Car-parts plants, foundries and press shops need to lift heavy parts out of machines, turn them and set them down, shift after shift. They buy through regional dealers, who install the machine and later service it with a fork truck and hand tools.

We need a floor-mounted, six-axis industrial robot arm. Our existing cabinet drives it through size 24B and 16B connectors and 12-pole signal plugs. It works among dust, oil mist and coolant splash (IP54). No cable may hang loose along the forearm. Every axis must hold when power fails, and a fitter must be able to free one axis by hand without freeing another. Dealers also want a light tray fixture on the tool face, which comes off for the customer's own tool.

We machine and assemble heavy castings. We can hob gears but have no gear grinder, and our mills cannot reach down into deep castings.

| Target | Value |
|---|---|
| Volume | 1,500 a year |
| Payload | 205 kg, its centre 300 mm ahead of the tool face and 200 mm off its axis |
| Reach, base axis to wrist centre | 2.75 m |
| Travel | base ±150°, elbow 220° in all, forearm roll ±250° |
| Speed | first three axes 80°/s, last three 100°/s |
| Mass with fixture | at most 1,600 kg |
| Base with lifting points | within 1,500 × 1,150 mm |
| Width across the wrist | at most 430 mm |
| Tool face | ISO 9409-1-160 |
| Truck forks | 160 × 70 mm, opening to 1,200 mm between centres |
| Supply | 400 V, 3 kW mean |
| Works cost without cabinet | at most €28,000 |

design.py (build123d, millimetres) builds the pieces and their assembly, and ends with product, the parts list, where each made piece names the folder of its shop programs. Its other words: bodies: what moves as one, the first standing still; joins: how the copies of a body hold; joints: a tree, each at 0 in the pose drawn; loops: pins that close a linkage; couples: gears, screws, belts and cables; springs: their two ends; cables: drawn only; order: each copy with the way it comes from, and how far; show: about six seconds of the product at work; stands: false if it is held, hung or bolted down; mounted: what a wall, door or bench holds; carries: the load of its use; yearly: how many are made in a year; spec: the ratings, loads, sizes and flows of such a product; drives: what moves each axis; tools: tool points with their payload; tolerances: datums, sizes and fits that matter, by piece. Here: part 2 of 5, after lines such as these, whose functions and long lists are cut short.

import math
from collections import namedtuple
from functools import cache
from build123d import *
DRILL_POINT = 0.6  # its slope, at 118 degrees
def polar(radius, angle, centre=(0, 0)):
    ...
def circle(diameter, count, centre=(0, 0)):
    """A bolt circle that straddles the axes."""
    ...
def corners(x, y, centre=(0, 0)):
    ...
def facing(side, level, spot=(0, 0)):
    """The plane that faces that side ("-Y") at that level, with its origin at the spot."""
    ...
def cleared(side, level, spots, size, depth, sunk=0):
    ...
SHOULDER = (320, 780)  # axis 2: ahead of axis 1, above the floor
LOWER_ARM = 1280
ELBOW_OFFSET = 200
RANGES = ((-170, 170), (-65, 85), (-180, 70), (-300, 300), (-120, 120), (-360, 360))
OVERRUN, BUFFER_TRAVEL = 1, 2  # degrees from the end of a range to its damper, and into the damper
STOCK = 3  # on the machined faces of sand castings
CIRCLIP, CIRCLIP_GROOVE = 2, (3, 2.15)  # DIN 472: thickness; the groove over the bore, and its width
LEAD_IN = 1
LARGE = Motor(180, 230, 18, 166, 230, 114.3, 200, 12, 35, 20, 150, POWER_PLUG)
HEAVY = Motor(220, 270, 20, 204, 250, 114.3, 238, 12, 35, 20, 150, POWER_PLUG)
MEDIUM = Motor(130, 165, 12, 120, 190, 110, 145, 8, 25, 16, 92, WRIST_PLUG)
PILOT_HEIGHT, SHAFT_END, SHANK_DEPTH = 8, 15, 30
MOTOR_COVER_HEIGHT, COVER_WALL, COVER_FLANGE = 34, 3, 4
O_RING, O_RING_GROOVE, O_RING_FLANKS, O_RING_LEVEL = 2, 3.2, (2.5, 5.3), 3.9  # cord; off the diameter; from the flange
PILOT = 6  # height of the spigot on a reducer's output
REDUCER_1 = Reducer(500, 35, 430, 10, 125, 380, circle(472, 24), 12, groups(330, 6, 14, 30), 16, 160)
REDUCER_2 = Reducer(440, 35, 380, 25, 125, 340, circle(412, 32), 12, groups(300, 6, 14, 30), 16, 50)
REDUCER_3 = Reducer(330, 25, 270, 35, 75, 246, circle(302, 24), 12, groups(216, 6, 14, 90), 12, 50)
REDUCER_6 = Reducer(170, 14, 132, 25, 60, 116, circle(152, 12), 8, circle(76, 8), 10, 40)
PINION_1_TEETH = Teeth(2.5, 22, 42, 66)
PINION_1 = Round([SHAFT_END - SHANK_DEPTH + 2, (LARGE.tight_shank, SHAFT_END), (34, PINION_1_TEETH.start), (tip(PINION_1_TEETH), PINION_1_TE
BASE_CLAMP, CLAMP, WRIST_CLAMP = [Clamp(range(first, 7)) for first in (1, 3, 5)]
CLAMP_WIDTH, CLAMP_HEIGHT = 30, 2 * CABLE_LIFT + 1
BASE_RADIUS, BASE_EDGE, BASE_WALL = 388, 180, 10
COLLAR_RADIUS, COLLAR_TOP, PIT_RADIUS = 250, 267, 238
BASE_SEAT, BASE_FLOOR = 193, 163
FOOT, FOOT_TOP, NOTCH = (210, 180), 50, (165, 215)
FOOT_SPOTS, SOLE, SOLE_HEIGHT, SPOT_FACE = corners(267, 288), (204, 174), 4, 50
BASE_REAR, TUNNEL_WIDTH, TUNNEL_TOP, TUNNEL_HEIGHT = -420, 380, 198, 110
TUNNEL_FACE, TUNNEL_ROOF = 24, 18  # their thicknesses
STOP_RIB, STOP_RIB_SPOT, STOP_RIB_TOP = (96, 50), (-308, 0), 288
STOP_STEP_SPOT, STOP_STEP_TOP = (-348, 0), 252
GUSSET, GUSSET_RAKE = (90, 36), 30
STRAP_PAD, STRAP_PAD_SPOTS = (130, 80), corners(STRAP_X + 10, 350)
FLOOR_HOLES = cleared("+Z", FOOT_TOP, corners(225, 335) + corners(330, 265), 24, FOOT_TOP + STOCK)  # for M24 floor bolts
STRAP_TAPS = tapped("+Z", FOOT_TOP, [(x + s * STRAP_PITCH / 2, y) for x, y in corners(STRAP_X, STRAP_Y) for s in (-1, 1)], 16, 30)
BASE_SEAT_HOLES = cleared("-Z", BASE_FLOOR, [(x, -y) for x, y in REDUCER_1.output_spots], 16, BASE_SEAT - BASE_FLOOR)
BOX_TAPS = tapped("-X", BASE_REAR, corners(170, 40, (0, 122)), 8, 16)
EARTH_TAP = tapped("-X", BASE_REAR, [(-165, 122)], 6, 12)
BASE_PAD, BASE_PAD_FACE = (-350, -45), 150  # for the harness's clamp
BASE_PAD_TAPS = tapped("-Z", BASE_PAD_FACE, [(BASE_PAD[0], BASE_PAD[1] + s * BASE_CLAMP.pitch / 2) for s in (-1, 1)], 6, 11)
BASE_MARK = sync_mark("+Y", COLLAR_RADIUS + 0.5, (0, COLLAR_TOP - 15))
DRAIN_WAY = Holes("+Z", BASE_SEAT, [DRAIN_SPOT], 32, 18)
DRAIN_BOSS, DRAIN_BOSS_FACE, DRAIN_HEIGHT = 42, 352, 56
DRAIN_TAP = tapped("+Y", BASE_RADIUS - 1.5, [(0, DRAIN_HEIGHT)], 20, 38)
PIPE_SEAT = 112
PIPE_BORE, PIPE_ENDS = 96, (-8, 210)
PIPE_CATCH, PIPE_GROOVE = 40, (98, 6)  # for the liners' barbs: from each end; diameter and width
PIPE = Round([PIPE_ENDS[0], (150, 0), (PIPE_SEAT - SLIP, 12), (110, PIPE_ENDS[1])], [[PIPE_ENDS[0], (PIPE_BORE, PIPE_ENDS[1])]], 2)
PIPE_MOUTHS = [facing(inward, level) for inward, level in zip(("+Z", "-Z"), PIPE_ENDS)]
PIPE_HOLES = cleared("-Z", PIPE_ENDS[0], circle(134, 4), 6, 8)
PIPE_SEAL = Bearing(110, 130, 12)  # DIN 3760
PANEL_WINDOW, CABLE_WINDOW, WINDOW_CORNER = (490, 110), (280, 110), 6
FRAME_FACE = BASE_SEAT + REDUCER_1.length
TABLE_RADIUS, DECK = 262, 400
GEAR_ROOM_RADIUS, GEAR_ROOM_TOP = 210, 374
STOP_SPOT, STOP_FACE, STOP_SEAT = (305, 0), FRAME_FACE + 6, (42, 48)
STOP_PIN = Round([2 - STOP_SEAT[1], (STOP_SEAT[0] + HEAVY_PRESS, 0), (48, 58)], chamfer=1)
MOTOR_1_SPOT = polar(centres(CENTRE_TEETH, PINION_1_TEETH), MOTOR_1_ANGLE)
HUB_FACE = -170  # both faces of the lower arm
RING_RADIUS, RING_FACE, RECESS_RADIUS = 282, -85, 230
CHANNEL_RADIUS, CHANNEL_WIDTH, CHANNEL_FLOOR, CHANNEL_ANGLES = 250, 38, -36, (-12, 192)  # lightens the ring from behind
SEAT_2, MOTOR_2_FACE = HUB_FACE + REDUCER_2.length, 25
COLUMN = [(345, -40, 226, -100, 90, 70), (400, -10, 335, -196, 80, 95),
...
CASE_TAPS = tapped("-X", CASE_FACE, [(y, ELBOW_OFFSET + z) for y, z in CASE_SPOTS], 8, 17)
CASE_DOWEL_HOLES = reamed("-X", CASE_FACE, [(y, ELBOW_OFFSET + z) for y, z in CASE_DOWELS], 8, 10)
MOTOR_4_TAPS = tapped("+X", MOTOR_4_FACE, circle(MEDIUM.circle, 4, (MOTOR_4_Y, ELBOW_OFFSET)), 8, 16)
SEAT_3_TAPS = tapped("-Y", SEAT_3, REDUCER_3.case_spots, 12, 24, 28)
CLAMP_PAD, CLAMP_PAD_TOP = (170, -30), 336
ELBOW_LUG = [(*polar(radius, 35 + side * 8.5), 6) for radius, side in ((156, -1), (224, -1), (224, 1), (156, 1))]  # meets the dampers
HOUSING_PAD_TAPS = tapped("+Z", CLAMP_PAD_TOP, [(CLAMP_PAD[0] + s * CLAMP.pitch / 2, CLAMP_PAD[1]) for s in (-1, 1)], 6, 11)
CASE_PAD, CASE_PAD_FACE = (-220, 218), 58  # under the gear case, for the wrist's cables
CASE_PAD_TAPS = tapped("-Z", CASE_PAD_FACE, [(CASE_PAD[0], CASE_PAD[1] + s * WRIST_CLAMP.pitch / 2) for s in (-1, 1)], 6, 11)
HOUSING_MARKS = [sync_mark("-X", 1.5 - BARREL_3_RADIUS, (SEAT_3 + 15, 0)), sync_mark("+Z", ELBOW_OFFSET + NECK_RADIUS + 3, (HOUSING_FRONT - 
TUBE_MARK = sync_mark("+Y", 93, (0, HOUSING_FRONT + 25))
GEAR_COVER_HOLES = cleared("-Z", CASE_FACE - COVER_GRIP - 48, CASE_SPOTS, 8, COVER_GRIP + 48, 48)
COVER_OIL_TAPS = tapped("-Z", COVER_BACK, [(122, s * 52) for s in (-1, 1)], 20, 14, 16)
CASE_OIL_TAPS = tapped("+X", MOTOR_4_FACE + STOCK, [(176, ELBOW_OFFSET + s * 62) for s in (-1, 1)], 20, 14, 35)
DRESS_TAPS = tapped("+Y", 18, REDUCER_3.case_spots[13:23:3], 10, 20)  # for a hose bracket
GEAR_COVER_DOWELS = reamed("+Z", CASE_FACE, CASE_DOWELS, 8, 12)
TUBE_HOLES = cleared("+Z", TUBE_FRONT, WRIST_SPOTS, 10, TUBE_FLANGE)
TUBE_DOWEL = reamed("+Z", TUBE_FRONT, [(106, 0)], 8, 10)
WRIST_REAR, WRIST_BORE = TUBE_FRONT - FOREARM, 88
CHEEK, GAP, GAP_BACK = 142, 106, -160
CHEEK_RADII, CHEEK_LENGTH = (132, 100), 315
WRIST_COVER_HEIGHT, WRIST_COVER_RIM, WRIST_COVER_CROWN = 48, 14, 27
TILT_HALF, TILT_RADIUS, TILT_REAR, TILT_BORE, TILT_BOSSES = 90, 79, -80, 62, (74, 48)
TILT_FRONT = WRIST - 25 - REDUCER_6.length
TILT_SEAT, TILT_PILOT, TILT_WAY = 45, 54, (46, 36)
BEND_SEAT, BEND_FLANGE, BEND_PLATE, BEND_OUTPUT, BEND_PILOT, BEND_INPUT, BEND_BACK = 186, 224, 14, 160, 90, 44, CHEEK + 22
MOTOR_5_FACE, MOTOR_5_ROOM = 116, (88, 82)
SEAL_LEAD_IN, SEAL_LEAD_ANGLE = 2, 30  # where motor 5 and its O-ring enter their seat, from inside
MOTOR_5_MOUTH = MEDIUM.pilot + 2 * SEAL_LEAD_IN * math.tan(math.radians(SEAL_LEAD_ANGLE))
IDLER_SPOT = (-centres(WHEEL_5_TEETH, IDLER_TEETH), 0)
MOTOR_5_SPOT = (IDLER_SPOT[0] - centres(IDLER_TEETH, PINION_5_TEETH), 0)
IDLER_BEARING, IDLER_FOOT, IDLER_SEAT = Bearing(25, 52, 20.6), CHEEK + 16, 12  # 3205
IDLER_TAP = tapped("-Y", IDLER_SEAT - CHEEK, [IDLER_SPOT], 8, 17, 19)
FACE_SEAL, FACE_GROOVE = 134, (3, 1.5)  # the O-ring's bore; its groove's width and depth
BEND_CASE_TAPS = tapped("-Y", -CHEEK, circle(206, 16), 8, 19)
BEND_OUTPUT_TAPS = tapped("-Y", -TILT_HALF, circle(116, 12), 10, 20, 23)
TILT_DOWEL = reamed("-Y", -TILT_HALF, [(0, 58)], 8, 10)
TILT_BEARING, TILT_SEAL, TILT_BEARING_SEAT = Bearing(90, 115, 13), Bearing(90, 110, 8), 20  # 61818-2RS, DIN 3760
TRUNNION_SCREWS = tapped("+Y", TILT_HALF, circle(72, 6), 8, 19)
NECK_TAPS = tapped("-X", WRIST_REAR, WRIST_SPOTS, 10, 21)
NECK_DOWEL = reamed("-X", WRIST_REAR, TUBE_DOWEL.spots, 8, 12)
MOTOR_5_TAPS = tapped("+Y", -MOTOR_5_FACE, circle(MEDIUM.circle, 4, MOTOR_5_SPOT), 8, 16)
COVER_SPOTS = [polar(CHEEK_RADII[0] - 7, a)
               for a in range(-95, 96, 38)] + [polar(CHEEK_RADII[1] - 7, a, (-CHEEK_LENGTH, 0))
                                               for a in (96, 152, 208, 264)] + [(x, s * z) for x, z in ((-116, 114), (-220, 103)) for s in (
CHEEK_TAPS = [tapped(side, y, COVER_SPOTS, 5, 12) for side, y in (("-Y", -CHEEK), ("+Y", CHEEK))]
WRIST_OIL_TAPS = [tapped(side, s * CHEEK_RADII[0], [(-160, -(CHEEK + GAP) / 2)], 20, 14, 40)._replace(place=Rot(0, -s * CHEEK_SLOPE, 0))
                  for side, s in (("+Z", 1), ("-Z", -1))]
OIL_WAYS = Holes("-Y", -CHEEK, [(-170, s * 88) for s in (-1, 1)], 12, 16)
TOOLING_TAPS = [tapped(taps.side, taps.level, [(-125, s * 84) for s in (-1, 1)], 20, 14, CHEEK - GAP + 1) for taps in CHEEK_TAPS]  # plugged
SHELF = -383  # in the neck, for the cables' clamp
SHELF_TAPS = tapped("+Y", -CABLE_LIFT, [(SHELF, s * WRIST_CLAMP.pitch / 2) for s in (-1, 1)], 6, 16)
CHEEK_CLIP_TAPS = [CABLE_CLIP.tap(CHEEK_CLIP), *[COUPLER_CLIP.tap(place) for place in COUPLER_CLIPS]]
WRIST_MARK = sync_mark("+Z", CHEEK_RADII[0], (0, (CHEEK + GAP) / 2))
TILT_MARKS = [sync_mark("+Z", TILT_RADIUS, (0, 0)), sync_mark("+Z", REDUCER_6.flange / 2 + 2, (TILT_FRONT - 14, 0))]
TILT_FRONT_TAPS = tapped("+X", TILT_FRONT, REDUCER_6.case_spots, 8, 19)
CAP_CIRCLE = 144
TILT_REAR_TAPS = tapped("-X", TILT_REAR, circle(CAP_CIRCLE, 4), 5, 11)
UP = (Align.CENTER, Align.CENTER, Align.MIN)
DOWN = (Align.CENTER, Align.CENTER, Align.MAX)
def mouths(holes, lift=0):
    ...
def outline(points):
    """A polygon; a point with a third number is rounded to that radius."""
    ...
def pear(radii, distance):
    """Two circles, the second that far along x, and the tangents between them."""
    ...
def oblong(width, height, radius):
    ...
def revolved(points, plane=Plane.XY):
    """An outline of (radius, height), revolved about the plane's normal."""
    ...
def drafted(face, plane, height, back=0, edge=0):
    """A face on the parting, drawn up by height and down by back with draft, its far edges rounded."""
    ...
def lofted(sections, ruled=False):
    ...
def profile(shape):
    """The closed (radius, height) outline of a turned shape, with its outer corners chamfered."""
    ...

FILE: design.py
def drill(*hole_groups):
    """Cuts holes in the part being built: threads at their major diameter, with the drill's point below."""
    for holes in hole_groups:
        r, depth = holes.d / 2, holes.depth
        if holes.thread:
            steps = [(holes.thread / 2, 0.5), (holes.thread / 2, -holes.thread_depth), (r, -holes.thread_depth)]
        elif holes.sink:
            steps = [(holes.sink[0] / 2, 0.5), (holes.sink[0] / 2, -holes.sink[1]), (r, -holes.sink[1])]
        else:
            steps, depth = [(r, 0.5)], depth + holes.reamed
        tool = revolved([(0, 0.5), *steps, (r, -depth), (0, -depth - DRILL_POINT * r)])
        with Locations(*mouths(holes)):
            add(tool, mode=Mode.SUBTRACT)


def bore(plane, *steps):
    """Cuts a bore of (diameter, depth) steps under the plane, with a lead-in."""
    points, level = [(0, 0), (steps[0][0] / 2 + LEAD_IN, 0)], LEAD_IN
    for diameter, depth in steps:
        points += [(diameter / 2, -level), (diameter / 2, -depth)]
        level = depth
    add(revolved([*points, (0, -level)], plane), mode=Mode.SUBTRACT)


def skim(plane, diameter, height=2 * STOCK):
    """Takes the casting's stock off a round face."""
    with Locations(plane):
        Cylinder(diameter / 2, height, align=UP, mode=Mode.SUBTRACT)


def cut_teeth(teeth):
    """Cuts involute tooth gaps, 20 degrees, with a tooth on +x."""
    m, pressure = teeth.module, math.radians(20)
    pitch = m * teeth.count / 2
    base, root, beyond = pitch * math.cos(pressure), pitch + (teeth.shift - 1.25) * m, pitch + (teeth.shift + 1.1) * m
    width = math.pi / 2 + teeth.backlash - 2 * teeth.shift * math.tan(pressure)

    def flank(radius, side):
        roll = math.acos(min(base / radius, 1))
        half = width / teeth.count - (math.tan(pressure) - pressure) + (math.tan(roll) - roll)
        return polar(radius, side * math.degrees(half))

    start = max(base, root)
    radii = [start + (beyond - start) * (k / 5) ** 1.5 for k in range(6)]
    with BuildSketch() as gap:
        with BuildLine():
            for side in (-1, 1):
                Spline(*[flank(r, side) for r in radii])
                if root < base:
                    Line(flank(root, side), flank(base, side))
            Line(flank(root, -1), flank(root, 1))
            Polyline(flank(beyond, -1), (beyond + m, 0), flank(beyond, 1))
        make_face()
        if root < base:
            fillet(gap.vertices().group_by(Axis.X)[0], 0.95 * min(flank(root, 1)[1], base - root))
    cutter = Solid.extrude(Pos(0, 0, teeth.start) * gap.sketch.face(), (0, 0, teeth.end - teeth.start))
    with PolarLocations(0, teeth.count, 180 / teeth.count):
        add(cutter, mode=Mode.SUBTRACT)


def cut_key_seats(key, *seats):
    with Locations(*seats):
        add(make_key(key), mode=Mode.SUBTRACT)


def cut_keyways(key, hub, count=1):
    start, (shaft, end) = hub
    with Locations((0, 0, start)), PolarLocations(0, count):
        Box(key.way_top(shaft), key.width, end - start, align=(Align.MIN, Align.CENTER, Align.MIN), mode=Mode.SUBTRACT)


def cut_o_ring_groove(flange, seat):
    """Grooves a spigot that stands on that plane."""
    radii = (seat - O_RING_GROOVE) / 2, seat / 2 + 1
    add(revolved([(radii[i], O_RING_FLANKS[k]) for i, k in ((0, 0), (1, 0), (1, 1), (0, 1))], flange), mode=Mode.SUBTRACT)


def cut_circlip_groove(bearing, face):
    """Grooves the bore over the bearing's face, which lies on that plane."""
    skim(face, bearing.outside + CIRCLIP_GROOVE[0], CIRCLIP_GROOVE[1])


def blended(body, boss, radius):
    """Two bodies as one, with a fillet where they meet."""
    with BuildPart() as whole:
        add(body)
        add(boss)
        fillet(whole.edges(Select.NEW), radius)
    return whole.part


# Base

def base_rib():
    with BuildPart() as rib:
        add(drafted(oblong(118, 32, 8), facing("+Z", BASE_EDGE - 6, (304, 0)), 45))
        split(bisect_by=Plane((311, 0, 203), z_dir=(0.14, 0, 1)), keep=Keep.BOTTOM)
        fillet(rib.faces().sort_by(Axis.Z)[-1].edges(), 4)
    return rib.part


def base_gusset(reach):
    """A wall that ends on x = 0 and slopes up to the drum, which lies that far behind."""
    with BuildPart() as gusset:
        add(drafted(oblong(*GUSSET, 8), facing("+Z", -STOCK, (-GUSSET[0] / 2, 0)), BASE_EDGE))
        split(bisect_by=Plane((-reach, 0, BASE_EDGE), z_dir=Vector(1, 0, 0).rotate(Axis.Y, -GUSSET_RAKE)), keep=Keep.BOTTOM)
    return gusset.part


@cache
def base_body():
    """The base as its pattern forms it, parted under the feet."""
    sole = Plane.XY.offset(-STOCK)
    top = COLLAR_TOP + STOCK
    with BuildPart() as body:
        add(revolved([(0, -STOCK), (BASE_RADIUS, -STOCK), (BASE_RADIUS - 5, BASE_EDGE, 16), (COLLAR_RADIUS + 2, 204, 20), (COLLAR_RADIUS, top), (0, top)]))
        rib = base_rib()
        with Locations(*[Rot(0, 0, side + step) for side in (-90, 0, 90) for step in range(-22, 23, 11)]):
            add(rib)
        for x, y in corners(NOTCH[0] - 12, FOOT_SPOTS[0][1] + FOOT[1] / 2):
            add(Pos(x, y) * Rot(0, 0, math.copysign(90, y)) * base_gusset(28))
        for x, y in corners(FOOT_SPOTS[0][0] + FOOT[0] / 2, NOTCH[1] - 12)[::3]:
            add(Pos(x, y) * base_gusset(46))
        for spot in corners(NOTCH[0] + 200, NOTCH[1] + 200):
            add(drafted(oblong(408, 408, 56), facing("-Z", 215, spot), 215 - FOOT_TOP - 1, edge=10), mode=Mode.SUBTRACT)
        for spot in FOOT_SPOTS:
            add(drafted(oblong(*FOOT, 24), facing("+Z", -STOCK, spot), FOOT_TOP + 2 * STOCK))
        add(drafted(Pos(BASE_REAR + 80 - 2 * STOCK, 0) * oblong(160, TUNNEL_WIDTH, 20), sole, TUNNEL_TOP + STOCK, edge=12))
        add(drafted(oblong(*STOP_RIB, 14), facing("+Z", BASE_EDGE, STOP_RIB_SPOT), STOP_RIB_TOP - BASE_EDGE, edge=6))
        add(drafted(oblong(60, STOP_RIB[1] - 6, 12), facing("+Z", BASE_EDGE, STOP_STEP_SPOT), STOP_STEP_TOP - BASE_EDGE, edge=6))
        add(drafted(oblong(60, STOP_RIB[1] - 6, 8), facing("+Z", BASE_EDGE, (-COLLAR_RADIUS - 10, 0)), COLLAR_TOP - 8 - BASE_EDGE, edge=4))
        add(revolved([(0, BASE_SEAT + STOCK), (193, BASE_SEAT + STOCK), (198, BASE_SEAT - 6),
                      (PIT_RADIUS - 4, BASE_SEAT - 6, 8), (PIT_RADIUS, top + 1), (0, top + 1)]), mode=Mode.SUBTRACT)
    return body.part


@cache
def base_room():
    """The cored underside: four bays between the feet, the way for the cable pipe, and the tunnel to the connector box."""
    inner = BASE_RADIUS - BASE_WALL
    with BuildPart() as room:
        add(revolved([(0, -40), (inner, -40), (inner - 5, BASE_EDGE - 9, 12), (PIT_RADIUS + 22, 191, 8),
                      (PIT_RADIUS + 8, BASE_FLOOR + 8, 10), (195, BASE_FLOOR + 8), (186, BASE_FLOOR - STOCK), (144, BASE_FLOOR - STOCK),
                      (130, BASE_FLOOR + 14), (REDUCER_1.pilot / 2 - STOCK, BASE_FLOOR + 14),
                      (REDUCER_1.pilot / 2 - STOCK, BASE_SEAT + 25), (0, BASE_SEAT + 25)]))
        with BuildSketch(Plane.XY.offset(-STOCK)):
            with Locations(*corners(NOTCH[0] + 200, NOTCH[1] + 200)):
                RectangleRounded(408 + 2 * BASE_WALL, 408 + 2 * BASE_WALL, 24)
        extrude(amount=COLLAR_TOP, mode=Mode.SUBTRACT)
        add(drafted(oblong(120, TUNNEL_WIDTH - 2 * BASE_WALL - 4, 12), facing("+Z", -40, (BASE_REAR + TUNNEL_FACE + 58, 0)), TUNNEL_TOP - TUNNEL_ROOF + 40, edge=8))
        with Locations(facing("-Y", DRAIN_BOSS_FACE, (0, DRAIN_HEIGHT))):
            Cone(DRAIN_BOSS / 2 + 8, DRAIN_BOSS / 2, BASE_RADIUS - DRAIN_BOSS_FACE, align=DOWN, mode=Mode.SUBTRACT)
        with BuildSketch(facing("+X", BASE_REAR - 40, (0, TUNNEL_HEIGHT))):
            RectangleRounded(*CABLE_WINDOW, 20)
        extrude(amount=170)
        with BuildSketch(facing("+Z", BASE_PAD_FACE, BASE_PAD)):
            RectangleRounded(CLAMP_WIDTH + 6, BASE_CLAMP.length + 6, 5)
        extrude(amount=50, mode=Mode.SUBTRACT)
        with BuildSketch(facing("-X", BASE_REAR, (0, 85))):
            Rectangle(TUNNEL_WIDTH + 20, 250)
        extrude(amount=40)
        with BuildSketch(Plane.XY.offset(SOLE_HEIGHT)):
            RectangleRounded(-2 * BASE_REAR + 20, 2 * BASE_RADIUS + 40, 60)
            with Locations(*FOOT_SPOTS):
                RectangleRounded(*SOLE, 22, mode=Mode.SUBTRACT)
        extrude(amount=-SOLE_HEIGHT - STOCK)
    return room.part


def make_base():
    with BuildPart() as base:
        add(base_body())
        add(base_room(), mode=Mode.SUBTRACT)
        skim(facing("-Z", 0), 1200)
        skim(facing("+Z", COLLAR_TOP), 2 * COLLAR_RADIUS + 10)
        skim(facing("+Z", BASE_SEAT), 400)
        skim(facing("-Z", BASE_FLOOR), 384)
        for spot in FLOOR_HOLES.spots:
            skim(facing("+Z", FOOT_TOP, spot), SPOT_FACE)
        with BuildSketch(Plane.XY.offset(FOOT_TOP)):
            with Locations(*STRAP_PAD_SPOTS):
                RectangleRounded(*STRAP_PAD, 9)
        extrude(amount=2 * STOCK, mode=Mode.SUBTRACT)
        bore(facing("+Z", BASE_SEAT), (REDUCER_1.pilot, 25))
        drill(FLOOR_HOLES, STRAP_TAPS, BASE_SEAT_HOLES, BOX_TAPS, EARTH_TAP, BASE_PAD_TAPS, DRAIN_WAY, DRAIN_TAP, BASE_MARK)
    return base.part


# Frame

def column(wall=0):
    rows = [(z, x0 + wall, x1 - wall, y0 + wall, y1 - wall, r - wall) for z, x0, x1, y0, y1, r in COLUMN]
    return lofted([Pos(0, 0, z) * outline([(x0, 0), (x0 + 5, y0, r), (x1 - 11, y0, r), (x1, 0), (x1 - 6, y1, y1 * 0.7), (x0 + 4, y1, y1 * 0.7)])
                   for z, x0, x1, y0, y1, r in rows])


def cradle():
    rows = [(y, x0, x1, z0, z1, rake, 0.22 * (z1 - z0)) for y, x0, x1, z0, z1, rake in CRADLE]
    return lofted([facing("-Y", y) * outline([(x0, z1, r), (x0 + rake, z0, r), (x1, z0, r), (x1 - rake, z1, r)]) for y, x0, x1, z0, z1, rake, r in rows], True)


@cache
def frame_body():
    """The frame as its pattern forms it, parted on the arm's plane."""
    with BuildPart() as body:
        add(revolved([(0, FRAME_FACE - STOCK), (TABLE_RADIUS, FRAME_FACE - STOCK), (TABLE_RADIUS, 346, 6), (250, 354, 10), (236, DECK - 7, 24), (0, DECK - 1)]))
        add(column())
        add(revolved([(0, RING_FACE), (RING_RADIUS - 3, RING_FACE, 8), (RING_RADIUS, 0), (RING_RADIUS - 4, 14, 10), (0, 18)], facing("+Y", 0, SHOULDER)))
        add(revolved([(0, 0), (146, 0), (138, MOTOR_2_FACE + STOCK), (0, MOTOR_2_FACE + STOCK)], facing("+Y", 0, SHOULDER)))
        add(cradle())
        add(drafted(Rot(0, 0, 105) * Pos(-150, 0) * pear((78, LUG_RADIUS), 150), facing("-Y", 0, PIVOT), -LUG_FACE - 2, LUG_BACK + STOCK, 5))
        with Locations(facing("-Y", 0, PIVOT)):
            Cone(LUG_SPOT_FACE / 2 - 3, LUG_SPOT_FACE / 2 - 4, STOCK - LUG_FACE, align=UP)
        extrude(Plane.XZ * outline(DAMPER_BOSS), -BOSS_END, dir=(0, -1, 0))
        with BuildSketch(Plane.XY.offset(FRAME_FACE + 18)):  # pad for motor 1 and the pipe's seal
            with Locations((MOTOR_1_SPOT[0], MOTOR_1_SPOT[1] / 2)):
                SlotCenterToCenter(MOTOR_1_SPOT[1], 240, rotation=90)
            Circle(80)
        extrude(amount=DECK + STOCK - FRAME_FACE - 18)
        add(drafted(oblong(120, 60, 8), facing("-Y", 0, (STOP_SPOT[0] - 22, STOP_FACE + 30 - STOCK)), 38, 38, 5))  # lug for the stop pin
        seat, hole = -SEAT_2 + STOCK, HEAVY.pilot / 2 - STOCK - 1
        add(revolved([(0, -20), (hole + 0.5, -20), (hole, 0), (hole + 1, MOTOR_2_FACE + STOCK), (152, MOTOR_2_FACE + STOCK), (156, 90), (0, 90)],
                     facing("+Y", 0, SHOULDER)), mode=Mode.SUBTRACT)
        rib = HEAVY.circle / 2  # behind the motor's screws
        add(revolved([(0, 3), (rib - 22, 3), (rib - 12, 12), (rib + 12, 12), (rib + 22, 3),
                      (REDUCER_2.body / 2 - STOCK - 1, 3, 4), (REDUCER_2.body / 2 - STOCK, seat), (RECESS_RADIUS, seat, 3),
                      (RECESS_RADIUS + 2, 92), (RECESS_RADIUS + 15, 180), (0, 180)], facing("-Y", 0, SHOULDER)), mode=Mode.SUBTRACT)
    return body.part


@cache
def frame_rooms():
    """The cored rooms: gear room with cable well and hollow column; the balancer's saddle; the pocket in the cradle's root; the channel in the ring's back."""
    with BuildPart() as hollow:
        add(column(COLUMN_WALL))
        extrude(facing("-Y", -60) * outline([(426, 470, 8), (490, 478, 16), (495, 558, 8), (422, 528, 8)]), -BOSS_END - 86, dir=(0, -1, 0))
        with Locations(facing("-Y", -100, SHOULDER)):
            Cylinder(RECESS_RADIUS + 25, 400, mode=Mode.SUBTRACT)
        with Locations((0, 0, DECK + 8)):
            Box(1200, 800, 100, align=DOWN, mode=Mode.SUBTRACT)
        with BuildSketch(facing("-Y", -100, SIDE_WINDOW_SPOT)):
            SlotOverall(*SIDE_WINDOW)
        extrude(amount=140)
        with BuildSketch(facing("+X", 0, (-20, 506))):
            RectangleRounded(100, 188, 30)
        extrude(amount=130)
        add(revolved([(0, FRAME_FACE - 40), (GEAR_ROOM_RADIUS + 1, FRAME_FACE - 40), (GEAR_ROOM_RADIUS, GEAR_ROOM_TOP, 8),
                      (58, GEAR_ROOM_TOP), (58, DECK), (84, DECK), (84, 640), (0, 640)]))
        with Locations((*MOTOR_1_SPOT, GEAR_ROOM_TOP - 10)):
            Cylinder(LARGE.pilot / 2 - STOCK, 70, align=UP)
    with BuildPart() as saddle:
        for angle in SADDLE_SWING:
            with Locations(Pos(PIVOT[0], BALANCER_Y, PIVOT[1]) * Rot(0, 90 - angle, 180) * Pos(0, 0, -200)):
                Cylinder(SADDLE_RADIUS - angle / 20, 590, align=UP)
    pocket = lofted([facing("-Y", y, (x, z)) * Rot(0, 0, ROOT_POCKET_RAKE) * oblong(length, width, 0.45 * width) for y, x, z, length, width in ROOT_POCKET], True)
    with BuildSketch() as channel:
        SlotArc(Edge.make_circle(CHANNEL_RADIUS, Plane.XY, *CHANNEL_ANGLES), CHANNEL_WIDTH)
    return hollow.part, saddle.part, pocket, drafted(channel.sketch.face(), facing("-Y", 0, SHOULDER), -CHANNEL_FLOOR, 50, 8)


def make_frame():
    with BuildPart() as frame:
        add(frame_body())
        for room in frame_rooms():
            add(room, mode=Mode.SUBTRACT)
        skim(facing("-Z", FRAME_FACE), 2 * TABLE_RADIUS + 2, STOCK)
        bore(facing("-Z", FRAME_FACE), (REDUCER_1.body, REDUCER_1.spigot + 1))
        bore(facing("-Z", GEAR_ROOM_TOP), (PIPE_SEAL.outside, PIPE_SEAL.width))
        skim(facing("-Z", STOP_FACE, STOP_SPOT), SPOT_FACE)
        bore(facing("-Z", STOP_FACE, STOP_SPOT), STOP_SEAT)
        skim(facing("+Z", DECK, MOTOR_1_SPOT), LARGE.corner + 10)
        bore(facing("+Z", DECK, MOTOR_1_SPOT), (LARGE.pilot, PILOT_HEIGHT + 2))
        skim(facing("-Y", SEAT_2, SHOULDER), REDUCER_2.flange + 4)
        bore(facing("-Y", SEAT_2, SHOULDER), (REDUCER_2.body, REDUCER_2.spigot + 1))
        skim(facing("+Y", MOTOR_2_FACE, SHOULDER), 300)
        bore(facing("+Y", MOTOR_2_FACE, SHOULDER), (HEAVY.pilot, PILOT_HEIGHT + 2))
        skim(facing("-Y", BRACKET_FACE, PIVOT), 600)
        skim(facing("+Y", LUG_BACK, PIVOT), 80)
        bore(facing("+Y", LUG_BACK, PIVOT), (PIVOT_BUSH.outside, LUG_BORE))
        skim(facing("-Y", LUG_FACE, PIVOT), LUG_SPOT_FACE, STOCK)
        drill(FRAME_FACE_TAPS, MOTOR_1_TAPS, SEAT_2_TAPS, MOTOR_2_TAPS, RING_TAPS, GUIDE_TAPS,
              BRACKET_TAPS, BRACKET_DOWEL_HOLES, *FRAME_DAMPER_TAPS, TURN_OIL_TAPS, SHOULDER_OIL_TAPS, HOLDER_TAPS, *FRAME_MARKS)
    return frame.part


@cache
def bracket_body():
    with BuildSketch() as shape:
        add(outline([(PIVOT[0] - 76, PIVOT[1] + 45, 54), (-378, 474, 20), (-226, 474, 20), (PIVOT[0] + 30, PIVOT[1] + 70, 54)]))
    return drafted(shape.sketch.face(), facing("-Y", BRACKET_FACE + STOCK), BRACKET_THICKNESS + STOCK, edge=10)


def make_bearing_bracket():
    with BuildPart() as bracket:
        add(bracket_body())
        skim(facing("+Y", BRACKET_FACE, PIVOT), 600)
        bore(facing("+Y", BRACKET_FACE, PIVOT), (PIVOT_BUSH.outside, PIVOT_BUSH.width))
        drill(BRACKET_HOLES, BRACKET_DOWEL_SEATS)
    return bracket.part


# Lower arm

def arm_loft(wall=0):
    """A box with a wide chamfer along each outer edge, widest on the parting."""
    sections = []
    for z, half, inner, outer in ARM:
        half, inner, outer = half - wall, inner - wall, outer + wall
        side = [(half - 38 + wall / 2, outer, 22 - wall), (half - 4, outer + 52 - wall / 2, 26 - wall), (half, ARM_PARTING), (half - 3, inner, 30 - wall)]
        sections.append(Pos(0, 0, z) * outline(side + [(-x, *rest) for x, *rest in side[::-1]]))
    return lofted(sections)


def arm_dent(wall=0):
    """A long scoop that clears the balancer when the arm leans back into its damper."""
    lean, r = RANGES[1][0] - OVERRUN - BUFFER_TRAVEL, BARREL_RADIUS + 4 + wall
    front = BARREL_FRONT - 26 + wall / 3
    scoop = revolved([(0, -40), (r + 20, -40), (r, front, 50 + wall), (r - 60, front + 80), (0, front + 80)])
    return arm_place(lean).inverse() * balancer_place(lean) * scoop


def elbow_ledge():
    face = [polar(DAMPER[2], ARM_DAMPER_ANGLE + 90, polar(ARM_DAMPER_RADIUS + s * (DAMPER[1] / 2 + 2), ARM_DAMPER_ANGLE)) for s in (-1, 1)]
    half = [(34, 143, 60), (*face[0], 3), (*face[1], 3), (112, 186, 12), (56, 166, 30)]
    return drafted(outline(half + [(-x, y, radius) for x, y, radius in half[::-1]]), LEDGE, LEDGE_HEIGHT)


def ear_outline():
    """The ear, blended into a circle that lies within the hub's wall."""
    root = SHOULDER_HUB - 8
    with BuildSketch() as shape:
        Circle(root)
        add(Pos(*EAR) * Rot(0, 0, math.degrees(math.atan2(EAR[1], EAR[0]))) * Pos(-130, 0) * pear((103, EAR_RADIUS + 1), 130))
        fillet(shape.vertices().filter_by(lambda v: v.X < 0 and abs(math.hypot(v.X, v.Y) - root) < 0.1), EAR_BLEND)
    return shape.sketch.face()


@cache
def arm_body():
    face = -HUB_FACE - STOCK
    with BuildPart() as body:
        add(arm_loft())
        add(arm_dent(), mode=Mode.SUBTRACT)
        for z, radius, land in ((0, SHOULDER_HUB, REDUCER_2.output / 2), (LOWER_ARM, ELBOW_HUB, REDUCER_3.output / 2)):
            add(revolved([(0, face), (land, face), (land + 4, face + 9), (radius - 3, face + 9, 6), (radius, -ARM_PARTING),
                          (radius - 4, 330, 150), (radius - 64, 490), (0, 490)], facing("-Y", 0, (0, z))))
        scoops = [[(HUB_RIM, -300), (HUB_RIM, -10, 160), (-510, 210), (-510, -300)],
                  [(-500, 900), (-440, 900), (-396, 1120, 300), (HUB_RIM - 8, 1430, 100), (HUB_RIM - 8, 1500), (-500, 1500)]]
        for scoop in scoops:
            extrude(Plane.YZ * outline(scoop), 220, both=True, mode=Mode.SUBTRACT)
        add(drafted(ear_outline(), facing("-Y", ARM_PARTING), ARM_PARTING - EAR_SEATS[1] - EAR_PAD, EAR_SEATS[0] - EAR_PAD - ARM_PARTING, 8))
        near, far = HUB_RECESS
        add(revolved([(near, face), (near + 4, -HUB_RECESS_FLOOR, 8), (far - 4, -HUB_RECESS_FLOOR, 8), (far, face)], facing("-Y", 0)), mode=Mode.SUBTRACT)
        with Locations(*[seat.offset(STOCK) for seat in EAR_FACES]):
            Cone(EAR_BOSS / 2, EAR_BOSS / 2 - 1, STOCK + EAR_PAD, align=DOWN)
        for z, y in ARM_BOSSES:
            with Locations(*[facing("-Y", y, (x, z)) for x in (-ARM_BOSS_X, ARM_BOSS_X)]):
                Cone(17, 11, 32, align=DOWN)
        add(drafted(oblong(*ARM_PAD, 10), facing("-Y", ARM_PAD_FACE + 20, (0, ARM_PAD_Z)), 20, edge=4))
        add(elbow_ledge())
        add(drafted(oblong(52, 56, 8), Plane(STRIKER), HUB_FACE - 6 - ARM_PARTING))
    return body.part

@cache
def arm_rooms():
    """The core that runs from hub to hub, and the one in the ear's slot."""
    with BuildPart() as hollow:
        add(arm_loft(ARM_WALL))
        add(arm_dent(ARM_WALL), mode=Mode.SUBTRACT)
        with Locations((0, -300, WINDOW_WALL[1])):
            Box(400, 400, 1215 - WINDOW_WALL[1], align=UP, mode=Mode.INTERSECT)
        with Locations(facing("-Y", ARM_PARTING, (0, LOWER_ARM))):
            Cylinder(ELBOW_HUB - 6, 300, mode=Mode.SUBTRACT)
        extrude(Pos(0, WINDOW_Y, WINDOW_WALL[0] - 5) * oblong(*WINDOW, 40), 30, dir=(0, 0, 1))
        extrude(outline([(-148, -232, 8), (-148, -448, 64), (148, -448, 64), (148, -232, 8)]), WINDOW_WALL[0], dir=(0, 0, 1))
        extrude(Pos(0, -288, 1080) * oblong(190, 140, 40), 150, dir=(0, 0, 1))
        for z, radius, level in ((0, SHOULDER_POCKET, SHOULDER_FLOOR), (LOWER_ARM, ELBOW_POCKET, ELBOW_FLOOR)):
            add(revolved([(0, -level), (radius - 2, -level, 7), (radius, 320, 100), (radius - 42, 500), (0, 500)], facing("-Y", 0, (0, z))))
    with BuildPart() as slot:
        with Locations(facing("-Y", BALANCER_Y, EAR)):
            Cylinder(150, EAR_GAP)
        with Locations(facing("-Y", BALANCER_Y)):
            Cylinder(SHOULDER_HUB + 4, EAR_GAP, mode=Mode.SUBTRACT)
    return hollow.part, slot.part


def make_lower_arm():
    with BuildPart() as arm:
        add(arm_body())
        for room in arm_rooms():
            add(room, mode=Mode.SUBTRACT)
        for z, reducer in HUBS:
            skim(facing("+Y", HUB_FACE, (0, z)), reducer.output + 4)
            bore(facing("+Y", HUB_FACE, (0, z)), (reducer.pilot, HUB_FACE - SHOULDER_FLOOR))
        for seat in EAR_FACES:
            skim(seat, EAR_BOSS)
        bore(EAR_FACES[0], (EAR_BORE, EAR_SEATS[0] - EAR_SEATS[1]))
        drill(SHOULDER_HOLES, ELBOW_HOLES, *HUB_SEATS, *ARM_BOSS_TAPS, *ARM_DAMPER_TAPS, ARM_CLAMP_TAPS, HUB_BRACKET_TAPS, GUARD_TAPS, *ARM_MARKS)
    return arm.part


def washer_section(size):
    """From the bore over the top, which lies on z = 0, and round the cone back to the bore."""
    inner, outer, edge = size[0] / 2, size[1] / 2, 0.4
    low = -WASHER_RIM - DRILL_POINT * (outer - inner - edge)
    return [(inner, -edge), (inner + edge, 0), (outer - edge, 0), (outer, -edge), (outer, -WASHER_RIM), (inner + edge, low), (inner, low)]


def cone_washer(size):
    with BuildPart() as washer:
        with BuildSketch(Plane.XZ):
            Polygon(*washer_section(size), align=None)
        revolve(axis=Axis.Z)
    return washer.part


def make_shoulder_hub_washer():
    return cone_washer(SHOULDER_WASHER)


def make_elbow_hub_washer():
    return cone_washer(ELBOW_WASHER)


# Balancer

@cache
def barrel_body():
    r = BARREL_RADIUS
    with BuildPart() as body:
        add(revolved([(0, BARREL_REAR - STOCK), (BARREL_FLANGE, BARREL_REAR - STOCK),
                      (BARREL_FLANGE, BARREL_REAR + 34, 8), (r + 4, BARREL_REAR + 52, 20), (r + 4, 150, 20), (r, 162, 20),
                      (r, BARREL_FRONT - 8, 42), (56, BARREL_FRONT, 8), (48, NOSE + STOCK), (0, NOSE + STOCK)]))
        for side in ("-Y", "+Y"):
            add(revolved([(0, 150), (76, 150), (52, TRUNNION_FACE + STOCK), (0, TRUNNION_FACE + STOCK)], facing(side, 0)))
        add(revolved([(0, r - 6), (30, r - 6), (22, -LIFTING_TAP.level, 3), (0, -LIFTING_TAP.level)], facing("-X", 0, (0, LIFTING_BOSS))))
        add(revolved([(0, r - 6), (22, r - 6), (14, r + 9, 2), (0, r + 9)], facing("-X", 0, (0, BARREL_PAD))))
    return body.part


@cache
def barrel_room():
    hole = ROD_BUSH.outside / 2 - STOCK
    return revolved([(0, BARREL_REAR - 80), (BARREL_BORE - STOCK, BARREL_REAR - 80), (BARREL_BORE - STOCK, BORE_END - 9), (BARREL_BORE + 1, BORE_END + 3),
                     (BARREL_BORE + 1, SPRING_SEAT - 24, 10), (163, OUTER_SEAT, 3), (130, OUTER_SEAT), (122, SPRING_SEAT, 3),
                     (73, SPRING_SEAT), (71, ROD_BUSH_REAR), (hole, ROD_BUSH_REAR), (hole, NOSE + 60), (0, NOSE + 60)])


def make_balancer_housing():
    with BuildPart() as housing:
        add(barrel_body())
        add(barrel_room(), mode=Mode.SUBTRACT)
        skim(facing("-Z", BARREL_REAR), 420)
        bore(facing("-Z", BARREL_REAR), (END_SPIGOT, END_SEAT))
        bore(facing("-Z", BARREL_REAR + END_SEAT), (2 * BARREL_BORE, BORE_END + 2 - BARREL_REAR - END_SEAT))
        skim(facing("+Z", NOSE), 120)
        bore(facing("+Z", NOSE), (WIPER.outside, WIPER.width))
        bore(facing("+Z", NOSE - WIPER.width), (ROD_BUSH.outside, ROD_BUSH.width + 2))
        for side, level in (("-Y", -TRUNNION_FACE), ("+Y", TRUNNION_FACE)):
            skim(facing(side, level), 120)
            bore(facing(side, level), (PIVOT_BUSH.bore, TRUNNION_SEAT))
        drill(BARREL_TAPS, LIFTING_TAP, *TRUNNION_TAPS)
    return housing.part


@cache
def end_cover_body():
    t, top = END_COVER_THICKNESS, END_COVER_CONTOUR[0][1] + STOCK
    return revolved([(0, -t - 12), (40, -t - 12, 3), (44, -t - 4, 3), (84, -t - 4, 3), (88, -t - 12, 3), (104, -t - 12, 4),
                     (110, -t, 4), (BARREL_FLANGE - 1, -t, 5), (BARREL_FLANGE, END_PARTING), (BARREL_FLANGE - 0.4, top),
                     (158, top), (154, END_PARTING, 5), (92, END_PARTING, 5), (88, top), (0, top)])


def make_end_cover():
    with BuildPart() as cover:
        add(end_cover_body())
        add(revolved([(0, END_RECESS[1]), END_RECESS, (END_RECESS[0], 5), *END_COVER_CONTOUR, (BARREL_FLANGE + 1, 20), (0, 20)]), mode=Mode.SUBTRACT)
        drill(END_COVER_HOLES, JACK_TAPS)
    return cover.part


# Arm housing

ROLL_AXIS = facing("+X", 0, (0, ELBOW_OFFSET))


def case_section(level, radii, start=0, end=MOTOR_4_Y):
    return Pos(start, 0, level) * pear(radii, end - start)


@cache
def housing_body():
    with BuildPart() as body:
        add(ROLL_AXIS * lofted([case_section(CASE_FACE - STOCK, CASE_RADII), case_section(-208, CASE_RADII), case_section(MOTOR_4_FACE - 6, (140, 94), 6)],
                               True))
        add(revolved([(0, -200), (NECK_RADIUS + 4, -200), (NECK_RADIUS - 2, 150, 60), (NECK_RADIUS + 3, 180, 60),
                      (NECK_RADIUS + 3, HOUSING_FRONT + STOCK, 8), (0, HOUSING_FRONT + STOCK)], ROLL_AXIS))
        with BuildSketch(ROLL_AXIS.offset(MOTOR_4_FACE + STOCK)):
            with Locations((MOTOR_4_Y / 2, 0)):
                SlotCenterToCenter(MOTOR_4_Y, 172)
        extrude(amount=-20)
        add(revolved([(0, SEAT_3 - STOCK), (BARREL_3_RADIUS - 2, SEAT_3 - STOCK), (BARREL_3_RADIUS + 1, 0), (BARREL_3_RADIUS - 6, 16, 10), (0, 20)],
                     facing("+Y", 0)))
        add(drafted(outline([(-236, 120), (-236, 24, 20), (-110, -116), (0, 120)]), facing("-Y", 0), 44, 12, 8))
        add(drafted(outline(ELBOW_LUG), facing("-Y", 0), -HUB_FACE))
        with BuildSketch(facing("+Z", CLAMP_PAD_TOP, CLAMP_PAD)):
            RectangleRounded(116, 80, 10)
        extrude(amount=-40)
        with BuildSketch(facing("-Z", CASE_PAD_FACE, CASE_PAD)):
            RectangleRounded(CLAMP_WIDTH + 2, WRIST_CLAMP.length + 4, 4)
        extrude(amount=-50)
        add(revolved([(0, -SEAT_3 + STOCK), (173, -SEAT_3 + STOCK), (176, 200), (0, 200)], facing("-Y", 0)), mode=Mode.SUBTRACT)
        add(revolved([(0, -110), (MOTOR_3_WAY + 3, -110), (MOTOR_3_WAY, 0), (MOTOR_3_WAY + 4, 150), (0, 150)], facing("+Y", 0)), mode=Mode.SUBTRACT)
    return body.part


@cache
def housing_room():
    rear, front = REAR_BEARING.outside / 2 - 6, FRONT_BEARING.outside / 2 - 7
    with BuildPart() as room:
        add(revolved([(0, -140), (NECK_BORE, -140, 16), (NECK_BORE - 2, 184, 12), (0, 184)], ROLL_AXIS))
        add(revolved([(0, -200), (186, -200), (186, -62), (150, -48), (MOTOR_3_WAY + 16, -40), (MOTOR_3_WAY + 16, 200), (0, 200)], facing("+Y", 0)),
            mode=Mode.SUBTRACT)
        add(revolved([(0, -300), (rear, -300), (rear, -120), (TUBE_WAY, -100), (TUBE_WAY, 150), (front, 182), (front, 330), (0, 330)], ROLL_AXIS))
        add(ROLL_AXIS * lofted([case_section(-300, CASE_ROOM), case_section(-212, CASE_ROOM), case_section(CASE_FLOOR, (146, 76))], True))
        with Locations(facing("+X", -200, (MOTOR_4_Y, ELBOW_OFFSET))):
            Cylinder(MEDIUM.pilot / 2 - STOCK, 75, align=UP)
    return room.part


def make_arm_housing():
    axis, counter, motor = [(y, ELBOW_OFFSET) for y in (0, COUNTER_Y, MOTOR_4_Y)]
    with BuildPart() as housing:
        add(housing_body())
        add(housing_room(), mode=Mode.SUBTRACT)
        skim(facing("-X", CASE_FACE, axis), 800)
        bore(facing("-X", CASE_FLOOR, axis), (REAR_BEARING.seat, REAR_BEARING.width))
        bore(facing("-X", CASE_FACE, axis), (WHEEL_ROOM, WHEEL_ROOM_DEPTHS[0]))
        bore(facing("-X", CASE_FLOOR, counter), (COUNTER_BEARING.seat, COUNTER_BEARING.width), (42, COUNTER_BEARING.width + 2))
        skim(facing("+X", HOUSING_FRONT, axis), 280)
        bore(facing("+X", HOUSING_FRONT, axis), (FRONT_BEARING.seat, HOUSING_FRONT - FRONT_BEARING_SEAT))
        skim(facing("+X", MOTOR_4_FACE, motor), MEDIUM.corner + 3)
        bore(facing("+X", MOTOR_4_FACE, motor), (MEDIUM.pilot, PILOT_HEIGHT + 2))
        skim(facing("-Y", SEAT_3), REDUCER_3.flange + 10, STOCK + 1)
        bore(facing("-Y", SEAT_3), (REDUCER_3.body, REDUCER_3.spigot + 1))
        drill(CASE_TAPS, CASE_DOWEL_HOLES, MOTOR_4_TAPS, SEAT_3_TAPS, HOUSING_PAD_TAPS, CASE_PAD_TAPS, CASE_OIL_TAPS, DRESS_TAPS, *HOUSING_MARKS)
    return housing.part


@cache
def gear_cover_body():
    with BuildPart() as body:
        add(lofted([case_section(CASE_FACE + STOCK, CASE_RADII), case_section(CASE_FACE - COVER_RIM, (177, 99)),
                    case_section(-290, (152, 92), 0, MOTOR_4_Y - 12), case_section(COVER_BACK, (128, 82), 14, MOTOR_4_Y - 32)], True))
        fillet(body.edges().group_by(Axis.Z)[0], 14)
        add(Rot(0, 0, COVER_LUG_ANGLE) * drafted(oblong(*COVER_LUG, 9), facing("-Z", COVER_LUG_FACE + 44, (COVER_LUG_RADIUS, 0)), 44, edge=5))
        add(revolved([(0, COVER_BACK - 1), (LINER_MOUTH - 8, COVER_BACK - 1), (60, REAR_SEAL_SEAT - 6), (0, REAR_SEAL_SEAT - 6)]), mode=Mode.SUBTRACT)
    return body.part


def make_gear_cover():
    with BuildPart() as cover:
        add(gear_cover_body())
        add(gear_cover_room(), mode=Mode.SUBTRACT)
        skim(facing("+Z", CASE_FACE), 800)
        bore(facing("+Z", REAR_SEAL_SEAT + REAR_SEAL.width + 1), (REAR_SEAL.outside, REAR_SEAL.width + 1))
        bore(facing("+Z", CASE_FACE), (WHEEL_ROOM, WHEEL_ROOM_DEPTHS[1]))
        bore(facing("+Z", COVER_BOSS_FACE, (COUNTER_Y, 0)), (COUNTER_BEARING.seat, COUNTER_BEARING.width), (42, COUNTER_BEARING.width + 2))
        drill(GEAR_COVER_HOLES, GEAR_COVER_DOWELS, COVER_OIL_TAPS)
    return cover.part


@cache
def gear_cover_room():
    seal_mouth = REAR_SEAL_SEAT + REAR_SEAL.width + 1
    with BuildPart() as room:
        add(lofted([case_section(CASE_FACE + 40, CASE_ROOM), case_section(-271, CASE_ROOM),
                    case_section(-288, (142, 76), 0, MOTOR_4_Y - 6), case_section(COVER_BACK + 9, (119, 72), 14, MOTOR_4_Y - 32)], True))
        add(revolved([(58, seal_mouth), (76, seal_mouth), (76, REAR_SEAL_SEAT - 13), (LINER_MOUTH + 2, COVER_BACK), (58, COVER_BACK)]), mode=Mode.SUBTRACT)
        with Locations((0, 0, REAR_SEAL_SEAT - 6)):
            Cylinder(70, 60, align=DOWN, mode=Mode.SUBTRACT)
        with Locations((COUNTER_Y, 0, COVER_BOSS_FACE - 4)):  # four ribs tie the boss to the walls and to the seal's boss
            Box(COVER_RIB, 2 * CASE_ROOM[0], 80, align=DOWN, mode=Mode.SUBTRACT)
        extrude(Plane.XZ * outline([(70, COVER_BACK), (70, seal_mouth - 4), (COUNTER_Y - COVER_BOSS, COVER_BOSS_FACE - 4),
                                    (MOTOR_4_Y + CASE_RADII[1], COVER_BOSS_FACE - 4), (MOTOR_4_Y + CASE_RADII[1], COVER_BACK)]),
                COVER_RIB / 2, both=True, mode=Mode.SUBTRACT)
        with Locations((COUNTER_Y, 0, COVER_BOSS_FACE)):
            Cylinder(COVER_BOSS, 80, align=DOWN, mode=Mode.SUBTRACT)
            Cone(17, 19, COVER_BOSS_FACE - COVER_BACK - 9, align=DOWN)
    return room.part


def make_tube_liner():
    return shell(*liner_form())


def liner_form():
    r, rim = LINER_SEAT / 2, COVER_BACK - 7
    barb = [(r - 1.2, LINER_END), (r + 0.5, LINER_CATCH + 2), (r + 0.5, LINER_CATCH + 0.3), (r - 0.2, LINER_CATCH + 0.3)]
    shoulder = [(r - 0.2, TUBE_REAR), (r + 2.4, TUBE_REAR), (r + 2.4, TUBE_REAR - 2), (r + 0.2, TUBE_REAR - 3)]
    outside = revolved([(0, LINER_END), *barb, *shoulder, (r + 0.3, -320, 20), (72, rim + 4.5, 24), (LINER_MOUTH, rim + 2.6), (LINER_MOUTH, rim), (0, rim)])
    return outside, revolved([(0, LINER_END), (r - 3.5, LINER_END), (r - 2.3, -319, 23), (70.6, rim, 27),
                              (LINER_MOUTH - 4, rim), (LINER_MOUTH - 4, rim - 1), (0, rim - 1)])


@cache
def tube_body():
    flange, end = TUBE_FRONT - TUBE_FLANGE - STOCK, TUBE_FRONT + 5 + STOCK
    collar = [(63, REAR_COLLAR - 10), (REAR_COLLAR_RADIUS + STOCK, REAR_COLLAR - STOCK), (REAR_COLLAR_RADIUS + STOCK, REAR_COLLAR + 10), (63, REAR_COLLAR + 26)]
    return revolved([(0, TUBE_REAR - STOCK), (63, TUBE_REAR - STOCK), *collar, (63, 166), (78, 190), (78, 232, 3), (93, 235), (93, 300, 100), (86, 350, 100),
                     (86, 500, 200), (95, 590, 200), (95, flange, 2), (WRIST_NECK + STOCK, flange), (WRIST_NECK + STOCK, end), (0, end)])


@cache
def tube_room():
    r = LINER_SEAT / 2 - STOCK
    return revolved([(0, TUBE_REAR - 80), (r, TUBE_REAR - 80), (r, LINER_CATCH), (47, LINER_CATCH, 2),
                     (47, REAR_COLLAR, 20), (52, REAR_COLLAR + 26, 20), (52, 90), (49, 170, 20), (62, 196, 20),
                     (63, 234, 20), (78, 256, 20), (78, 310), (75, 350), (75, 520), (82, 600), (82, TUBE_FRONT + 90), (0, TUBE_FRONT + 90)])


def make_roll_tube():
    with BuildPart() as tube:
        add(tube_body())
        add(tube_room(), mode=Mode.SUBTRACT)
        for contour in (TUBE_REAR_CONTOUR, TUBE_JOURNAL_CONTOUR, TUBE_FLANGE_CONTOUR):
            add(revolved([(140, contour[0][1]), *contour, (140, contour[-1][1])]), mode=Mode.SUBTRACT)
        skim(facing("-Z", TUBE_REAR), 140)
        skim(facing("+Z", TUBE_FRONT + 5), 260)
        bore(facing("-Z", TUBE_REAR), (LINER_SEAT, LINER_CATCH - TUBE_REAR + 1))
        cut_key_seats(KEY, *KEY_SEATS)
        drill(TUBE_HOLES, TUBE_DOWEL, TUBE_MARK)
    return tube.part


# Wrist

def cheek_outline(inset=0):
    return Rot(0, 0, 180) * pear([r - inset for r in CHEEK_RADII], CHEEK_LENGTH)


@cache
def wrist_body():
    neck = revolved([(0, WRIST_REAR - STOCK), (WRIST_NECK, WRIST_REAR - STOCK), (WRIST_NECK, -415, 100), (96, -270), (0, -270)], Plane.YZ)
    return blended(drafted(cheek_outline(-3), Plane.XZ, CHEEK + STOCK, CHEEK + STOCK), neck, 20)


@cache
def wrist_rooms():
    """The core between the cheeks, and the one for the neck and the motor's room, which is open to the left."""
    with BuildPart() as gap:
        extrude(Plane.XZ * outline([(170, -160), (170, 160), (-270, 160), (GAP_BACK, 62, 60), (GAP_BACK, -62, 60), (-270, -160)]), GAP, both=True)
        fillet(gap.edges().filter_by(lambda e: abs(e.center().Y) > GAP - 1 and e.center().X < -150), 24)
        for side, seat in (("-Y", BEND_SEAT), ("+Y", TILT_SEAL.outside)):
            with Locations(facing(side, 0)):
                Cylinder(seat / 2 - STOCK, CHEEK + 25, align=UP)
    with BuildPart() as inside:
        add(revolved([(0, WRIST_REAR - 70), (WRIST_BORE, WRIST_REAR - 70), (WRIST_BORE, SHELF, 12), (0, SHELF)], Plane.YZ))
        extrude(facing("+Y", STOCK - MOTOR_5_FACE, MOTOR_5_SPOT) * Rot(0, 0, 180) * pear(MOTOR_5_ROOM, CHEEK_LENGTH + MOTOR_5_SPOT[0]),
                MOTOR_5_FACE + CHEEK + 25, dir=(0, 1, 0))
        with Locations(facing("-Y", 0, MOTOR_5_SPOT)):
            Cylinder(MEDIUM.pilot / 2 - STOCK, CHEEK + 25, align=UP)
        with Locations(facing("+Y", SHELF_TAPS.level, (SHELF, 0))):
            Box(CLAMP_WIDTH + 4, 2 * WRIST_BORE, 24, align=DOWN, mode=Mode.SUBTRACT)
    return gap.part, inside.part


def make_wrist_housing():
    with BuildPart() as housing:
        add(wrist_body())
        for room in wrist_rooms():
            add(room, mode=Mode.SUBTRACT)
        for side, level in (("-Y", -CHEEK), ("+Y", CHEEK)):
            skim(facing(side, level), 900)
        bore(facing("-Y", -CHEEK), (BEND_SEAT, CHEEK - GAP + 1))
        bore(facing("-Y", -CHEEK, IDLER_SPOT), (IDLER_BEARING.bore, IDLER_SEAT))
        skim(facing("+Y", -MOTOR_5_FACE, MOTOR_5_SPOT), MEDIUM.corner + 3)
        bore(facing("-Y", -CHEEK, MOTOR_5_SPOT), (MEDIUM.pilot, CHEEK - MOTOR_5_FACE + 1))
        with Locations(facing("+Y", -MOTOR_5_FACE, MOTOR_5_SPOT)):
            Cone(MEDIUM.pilot / 2, MOTOR_5_MOUTH / 2, SEAL_LEAD_IN, align=DOWN, mode=Mode.SUBTRACT)
        bore(facing("+Y", CHEEK), (TILT_BEARING.seat, TILT_BEARING_SEAT), (TILT_SEAL.outside, CHEEK - GAP + 1))
        skim(facing("-X", WRIST_REAR), 260)
        bore(facing("-X", WRIST_REAR), (TUBE_SPIGOT, 6))
        drill(NECK_TAPS, NECK_DOWEL, MOTOR_5_TAPS, *CHEEK_TAPS, BEND_CASE_TAPS, IDLER_TAP,
              *WRIST_OIL_TAPS, *TOOLING_TAPS, OIL_WAYS, SHELF_TAPS, *CHEEK_CLIP_TAPS, WRIST_MARK)
    return housing.part


@cache
def tilt_body():
    barrel = revolved([(0, TILT_REAR - STOCK), (TILT_RADIUS, TILT_REAR - STOCK), (TILT_RADIUS, 72, 10), (REDUCER_6.flange / 2 + 2, 84, 10),
                       (REDUCER_6.flange / 2 + 2, TILT_FRONT + STOCK), (0, TILT_FRONT + STOCK)], Plane.YZ)
    with BuildPart() as body:
        add(barrel)
        for side, radius in zip(("-Y", "+Y"), TILT_BOSSES):
            add(revolved([(0, 0), (radius + 3, 0), (radius, TILT_HALF + STOCK), (0, TILT_HALF + STOCK)], facing(side, 0)))
    return body.part


def tilt_room():
    return revolved([(0, TILT_REAR - 50), (TILT_BORE, TILT_REAR - 50), (TILT_BORE, TILT_FRONT + 50), (0, TILT_FRONT + 50)], Plane.YZ)


def make_tilt_housing():
    with BuildPart() as housing:
        add(tilt_body())
        add(tilt_room(), mode=Mode.SUBTRACT)
        skim(facing("-X", TILT_REAR), 180)
        skim(facing("+X", TILT_FRONT), 180)
        bore(facing("+X", TILT_FRONT), (REDUCER_6.body, TILT_SEAT))
        for side, level in (("-Y", -TILT_HALF), ("+Y", TILT_HALF)):
            skim(facing(side, level), 180)
        bore(facing("-Y", -TILT_HALF), (BEND_PILOT, PILOT + 1))
        bore(facing("+Y", TILT_HALF), (TILT_PILOT, PILOT), TILT_WAY)
        with BuildSketch(facing("-Y", -TILT_HALF)):
            Circle(FACE_SEAL / 2 + FACE_GROOVE[0])
            Circle(FACE_SEAL / 2, mode=Mode.SUBTRACT)
        extrude(amount=-FACE_GROOVE[1], mode=Mode.SUBTRACT)
        drill(BEND_OUTPUT_TAPS, TILT_DOWEL, TRUNNION_SCREWS, TILT_FRONT_TAPS, TILT_REAR_TAPS, *TILT_MARKS)
    return housing.part


# Die-cast covers: each is an outside and a room, parted on z = 0

def round_cover(screw_circle, height, crown):
    r = screw_circle / 2
    outside = revolved([(0, 0), (r + 7, 0), (r + 6.8, COVER_FLANGE, 1), (r - 5.5, COVER_FLANGE, 1), (r - 7, height, crown), (0, height)])
    room = revolved([(0, 0), (r - 5.3 - COVER_WALL, 0), (r - 7 - COVER_WALL, height - COVER_WALL, crown - COVER_WALL), (0, height - COVER_WALL)])
    return outside, room, cleared("+Z", COVER_FLANGE, circle(screw_circle, 4), 5, COVER_FLANGE)


def wrist_cover_form():
    outside = blended(drafted(cheek_outline(WRIST_COVER_RIM - 1), Plane.XY, WRIST_COVER_HEIGHT, edge=WRIST_COVER_CROWN),
                      drafted(cheek_outline(), Plane.XY, COVER_FLANGE, edge=1), 1)
    room = drafted(cheek_outline(WRIST_COVER_RIM - 1 + COVER_FLANGE), Plane.XY, WRIST_COVER_HEIGHT - COVER_FLANGE, edge=WRIST_COVER_CROWN - COVER_FLANGE)
    return outside, room, cleared("+Z", COVER_FLANGE, COVER_SPOTS, 5, COVER_FLANGE)


def motor_cover_form(motor):
    return round_cover(motor.cover_circle, MOTOR_COVER_HEIGHT, 8)


def tilt_cap_form():
    return round_cover(CAP_CIRCLE, 44, 24)


def shell(outside, room, *holes):
    with BuildPart() as cover:
        add(outside)
        add(room, mode=Mode.SUBTRACT)
        drill(*holes)
    return cover.part


def make_wrist_cover():
    return shell(*wrist_cover_form())


def make_large_motor_cover():
    return shell(*motor_cover_form(LARGE))


def make_medium_motor_cover():
    return shell(*motor_cover_form(MEDIUM))


def make_tilt_cap():
    return shell(*tilt_cap_form())


def guard_form():
    """The window guard's outside and its opening; the flange lies under z = 0."""
    with BuildPart() as outside:
        add(drafted(oblong(WINDOW[0] + 2 * GUARD_FLANGE, WINDOW[1] + 2 * GUARD_FLANGE, 58), Plane.XY.offset(-GUARD_WALL), GUARD_WALL))
        add(drafted(oblong(WINDOW[0] - 3, WINDOW[1] - 3, 39), Plane.XY, GUARD_DEPTH))
    opening = drafted(oblong(WINDOW[0] - 3 - 2 * GUARD_WALL, WINDOW[1] - 3 - 2 * GUARD_WALL, 39 - GUARD_WALL),
                      Plane.XY.offset(-GUARD_WALL), GUARD_DEPTH + GUARD_WALL)
    return outside.part, opening, cleared("-Z", -GUARD_WALL, [(x, 0) for x, _ in GUARD_TAPS.spots], 5, GUARD_WALL)


def make_window_guard():
    return shell(*guard_form())


# Turned pieces and gears

def lathe_piece(shape, *hole_groups, teeth=None):
    with BuildPart() as piece:
        with BuildSketch(Plane.XZ):
            Polygon(*profile(shape), align=None)
        revolve(axis=Axis.Z)
        if teeth:
            cut_teeth(teeth)
        drill(*hole_groups)
    return piece.part


def make_stop_pin():
    return lathe_piece(STOP_PIN)


def make_cable_pipe():
    with BuildPart() as pipe:
        add(lathe_piece(PIPE, PIPE_HOLES))
        cut_o_ring_groove(Plane.XY, PIPE_SEAT)
        for mouth in PIPE_MOUTHS:
            skim(mouth.offset(PIPE_CATCH), *PIPE_GROOVE)
    return pipe.part


def pipe_liner_form():
    """A rounded mouth that snaps into each end of the cable pipe; its rim lies under z = 0."""
    r, rim, lip, end = PIPE_BORE / 2, PIPE_SEAL.bore / 2 - 0.5, -3.5, PIPE_CATCH + 10
    barb = [(r - 1.2, end), (r + 0.5, PIPE_CATCH + 2), (r + 0.5, PIPE_CATCH + 0.3), (r - 0.2, PIPE_CATCH + 0.3)]
    outside = revolved([(0, end), *barb, (r - 0.2, 0), (rim, 0), (rim, lip), (0, lip)])
    return outside, revolved([(0, end), (r - 3.9, end), (r - 3.1, lip, 6), (rim - 1, lip), (rim - 1, lip - 1), (0, lip - 1)])


def make_pipe_liner():
    return shell(*pipe_liner_form())


def make_trunnion_pin():
    return lathe_piece(TRUNNION_PIN, TRUNNION_PIN_HOLE)


def make_piston_rod():
    with BuildPart() as rod:
        add(lathe_piece(ROD))
        with BuildSketch():
            Circle(ROD_BUSH.bore / 2)
            Circle(ROD_RELIEF[0] / 2, mode=Mode.SUBTRACT)
        extrude(amount=ROD_RELIEF[1], mode=Mode.SUBTRACT)
    return rod.part

def make_piston():
    with BuildPart() as piston:
        add(lathe_piece(PISTON, PISTON_VENTS))
        with BuildSketch(Plane.XY.offset(GUIDE_RING_LEVEL)):
            Circle(BARREL_BORE)
            Circle(GUIDE_RING.bore / 2, mode=Mode.SUBTRACT)
        extrude(amount=GUIDE_GROOVE, mode=Mode.SUBTRACT)
    return piston.part


def spring_tube(name):
    spring = SPRINGS[name]
    return make_ring(spring.outside - 2 * spring.wire, spring.outside, spring.seat - PISTON_LEVEL - spring.foot)


def make_outer_spring():
    return spring_tube("Outer spring")


def make_middle_spring():
    return spring_tube("Middle spring")


def make_inner_spring():
    return spring_tube("Inner spring")


def make_eye_pin():
    return lathe_piece(EYE_PIN, EYE_PIN_HOLE, PULLER_TAP)


def make_eye_sleeve():
    return lathe_piece(EYE_SLEEVE, EYE_SLEEVE_TAP)


def make_turn_pinion():
    return lathe_piece(PINION_1, teeth=PINION_1_TEETH)
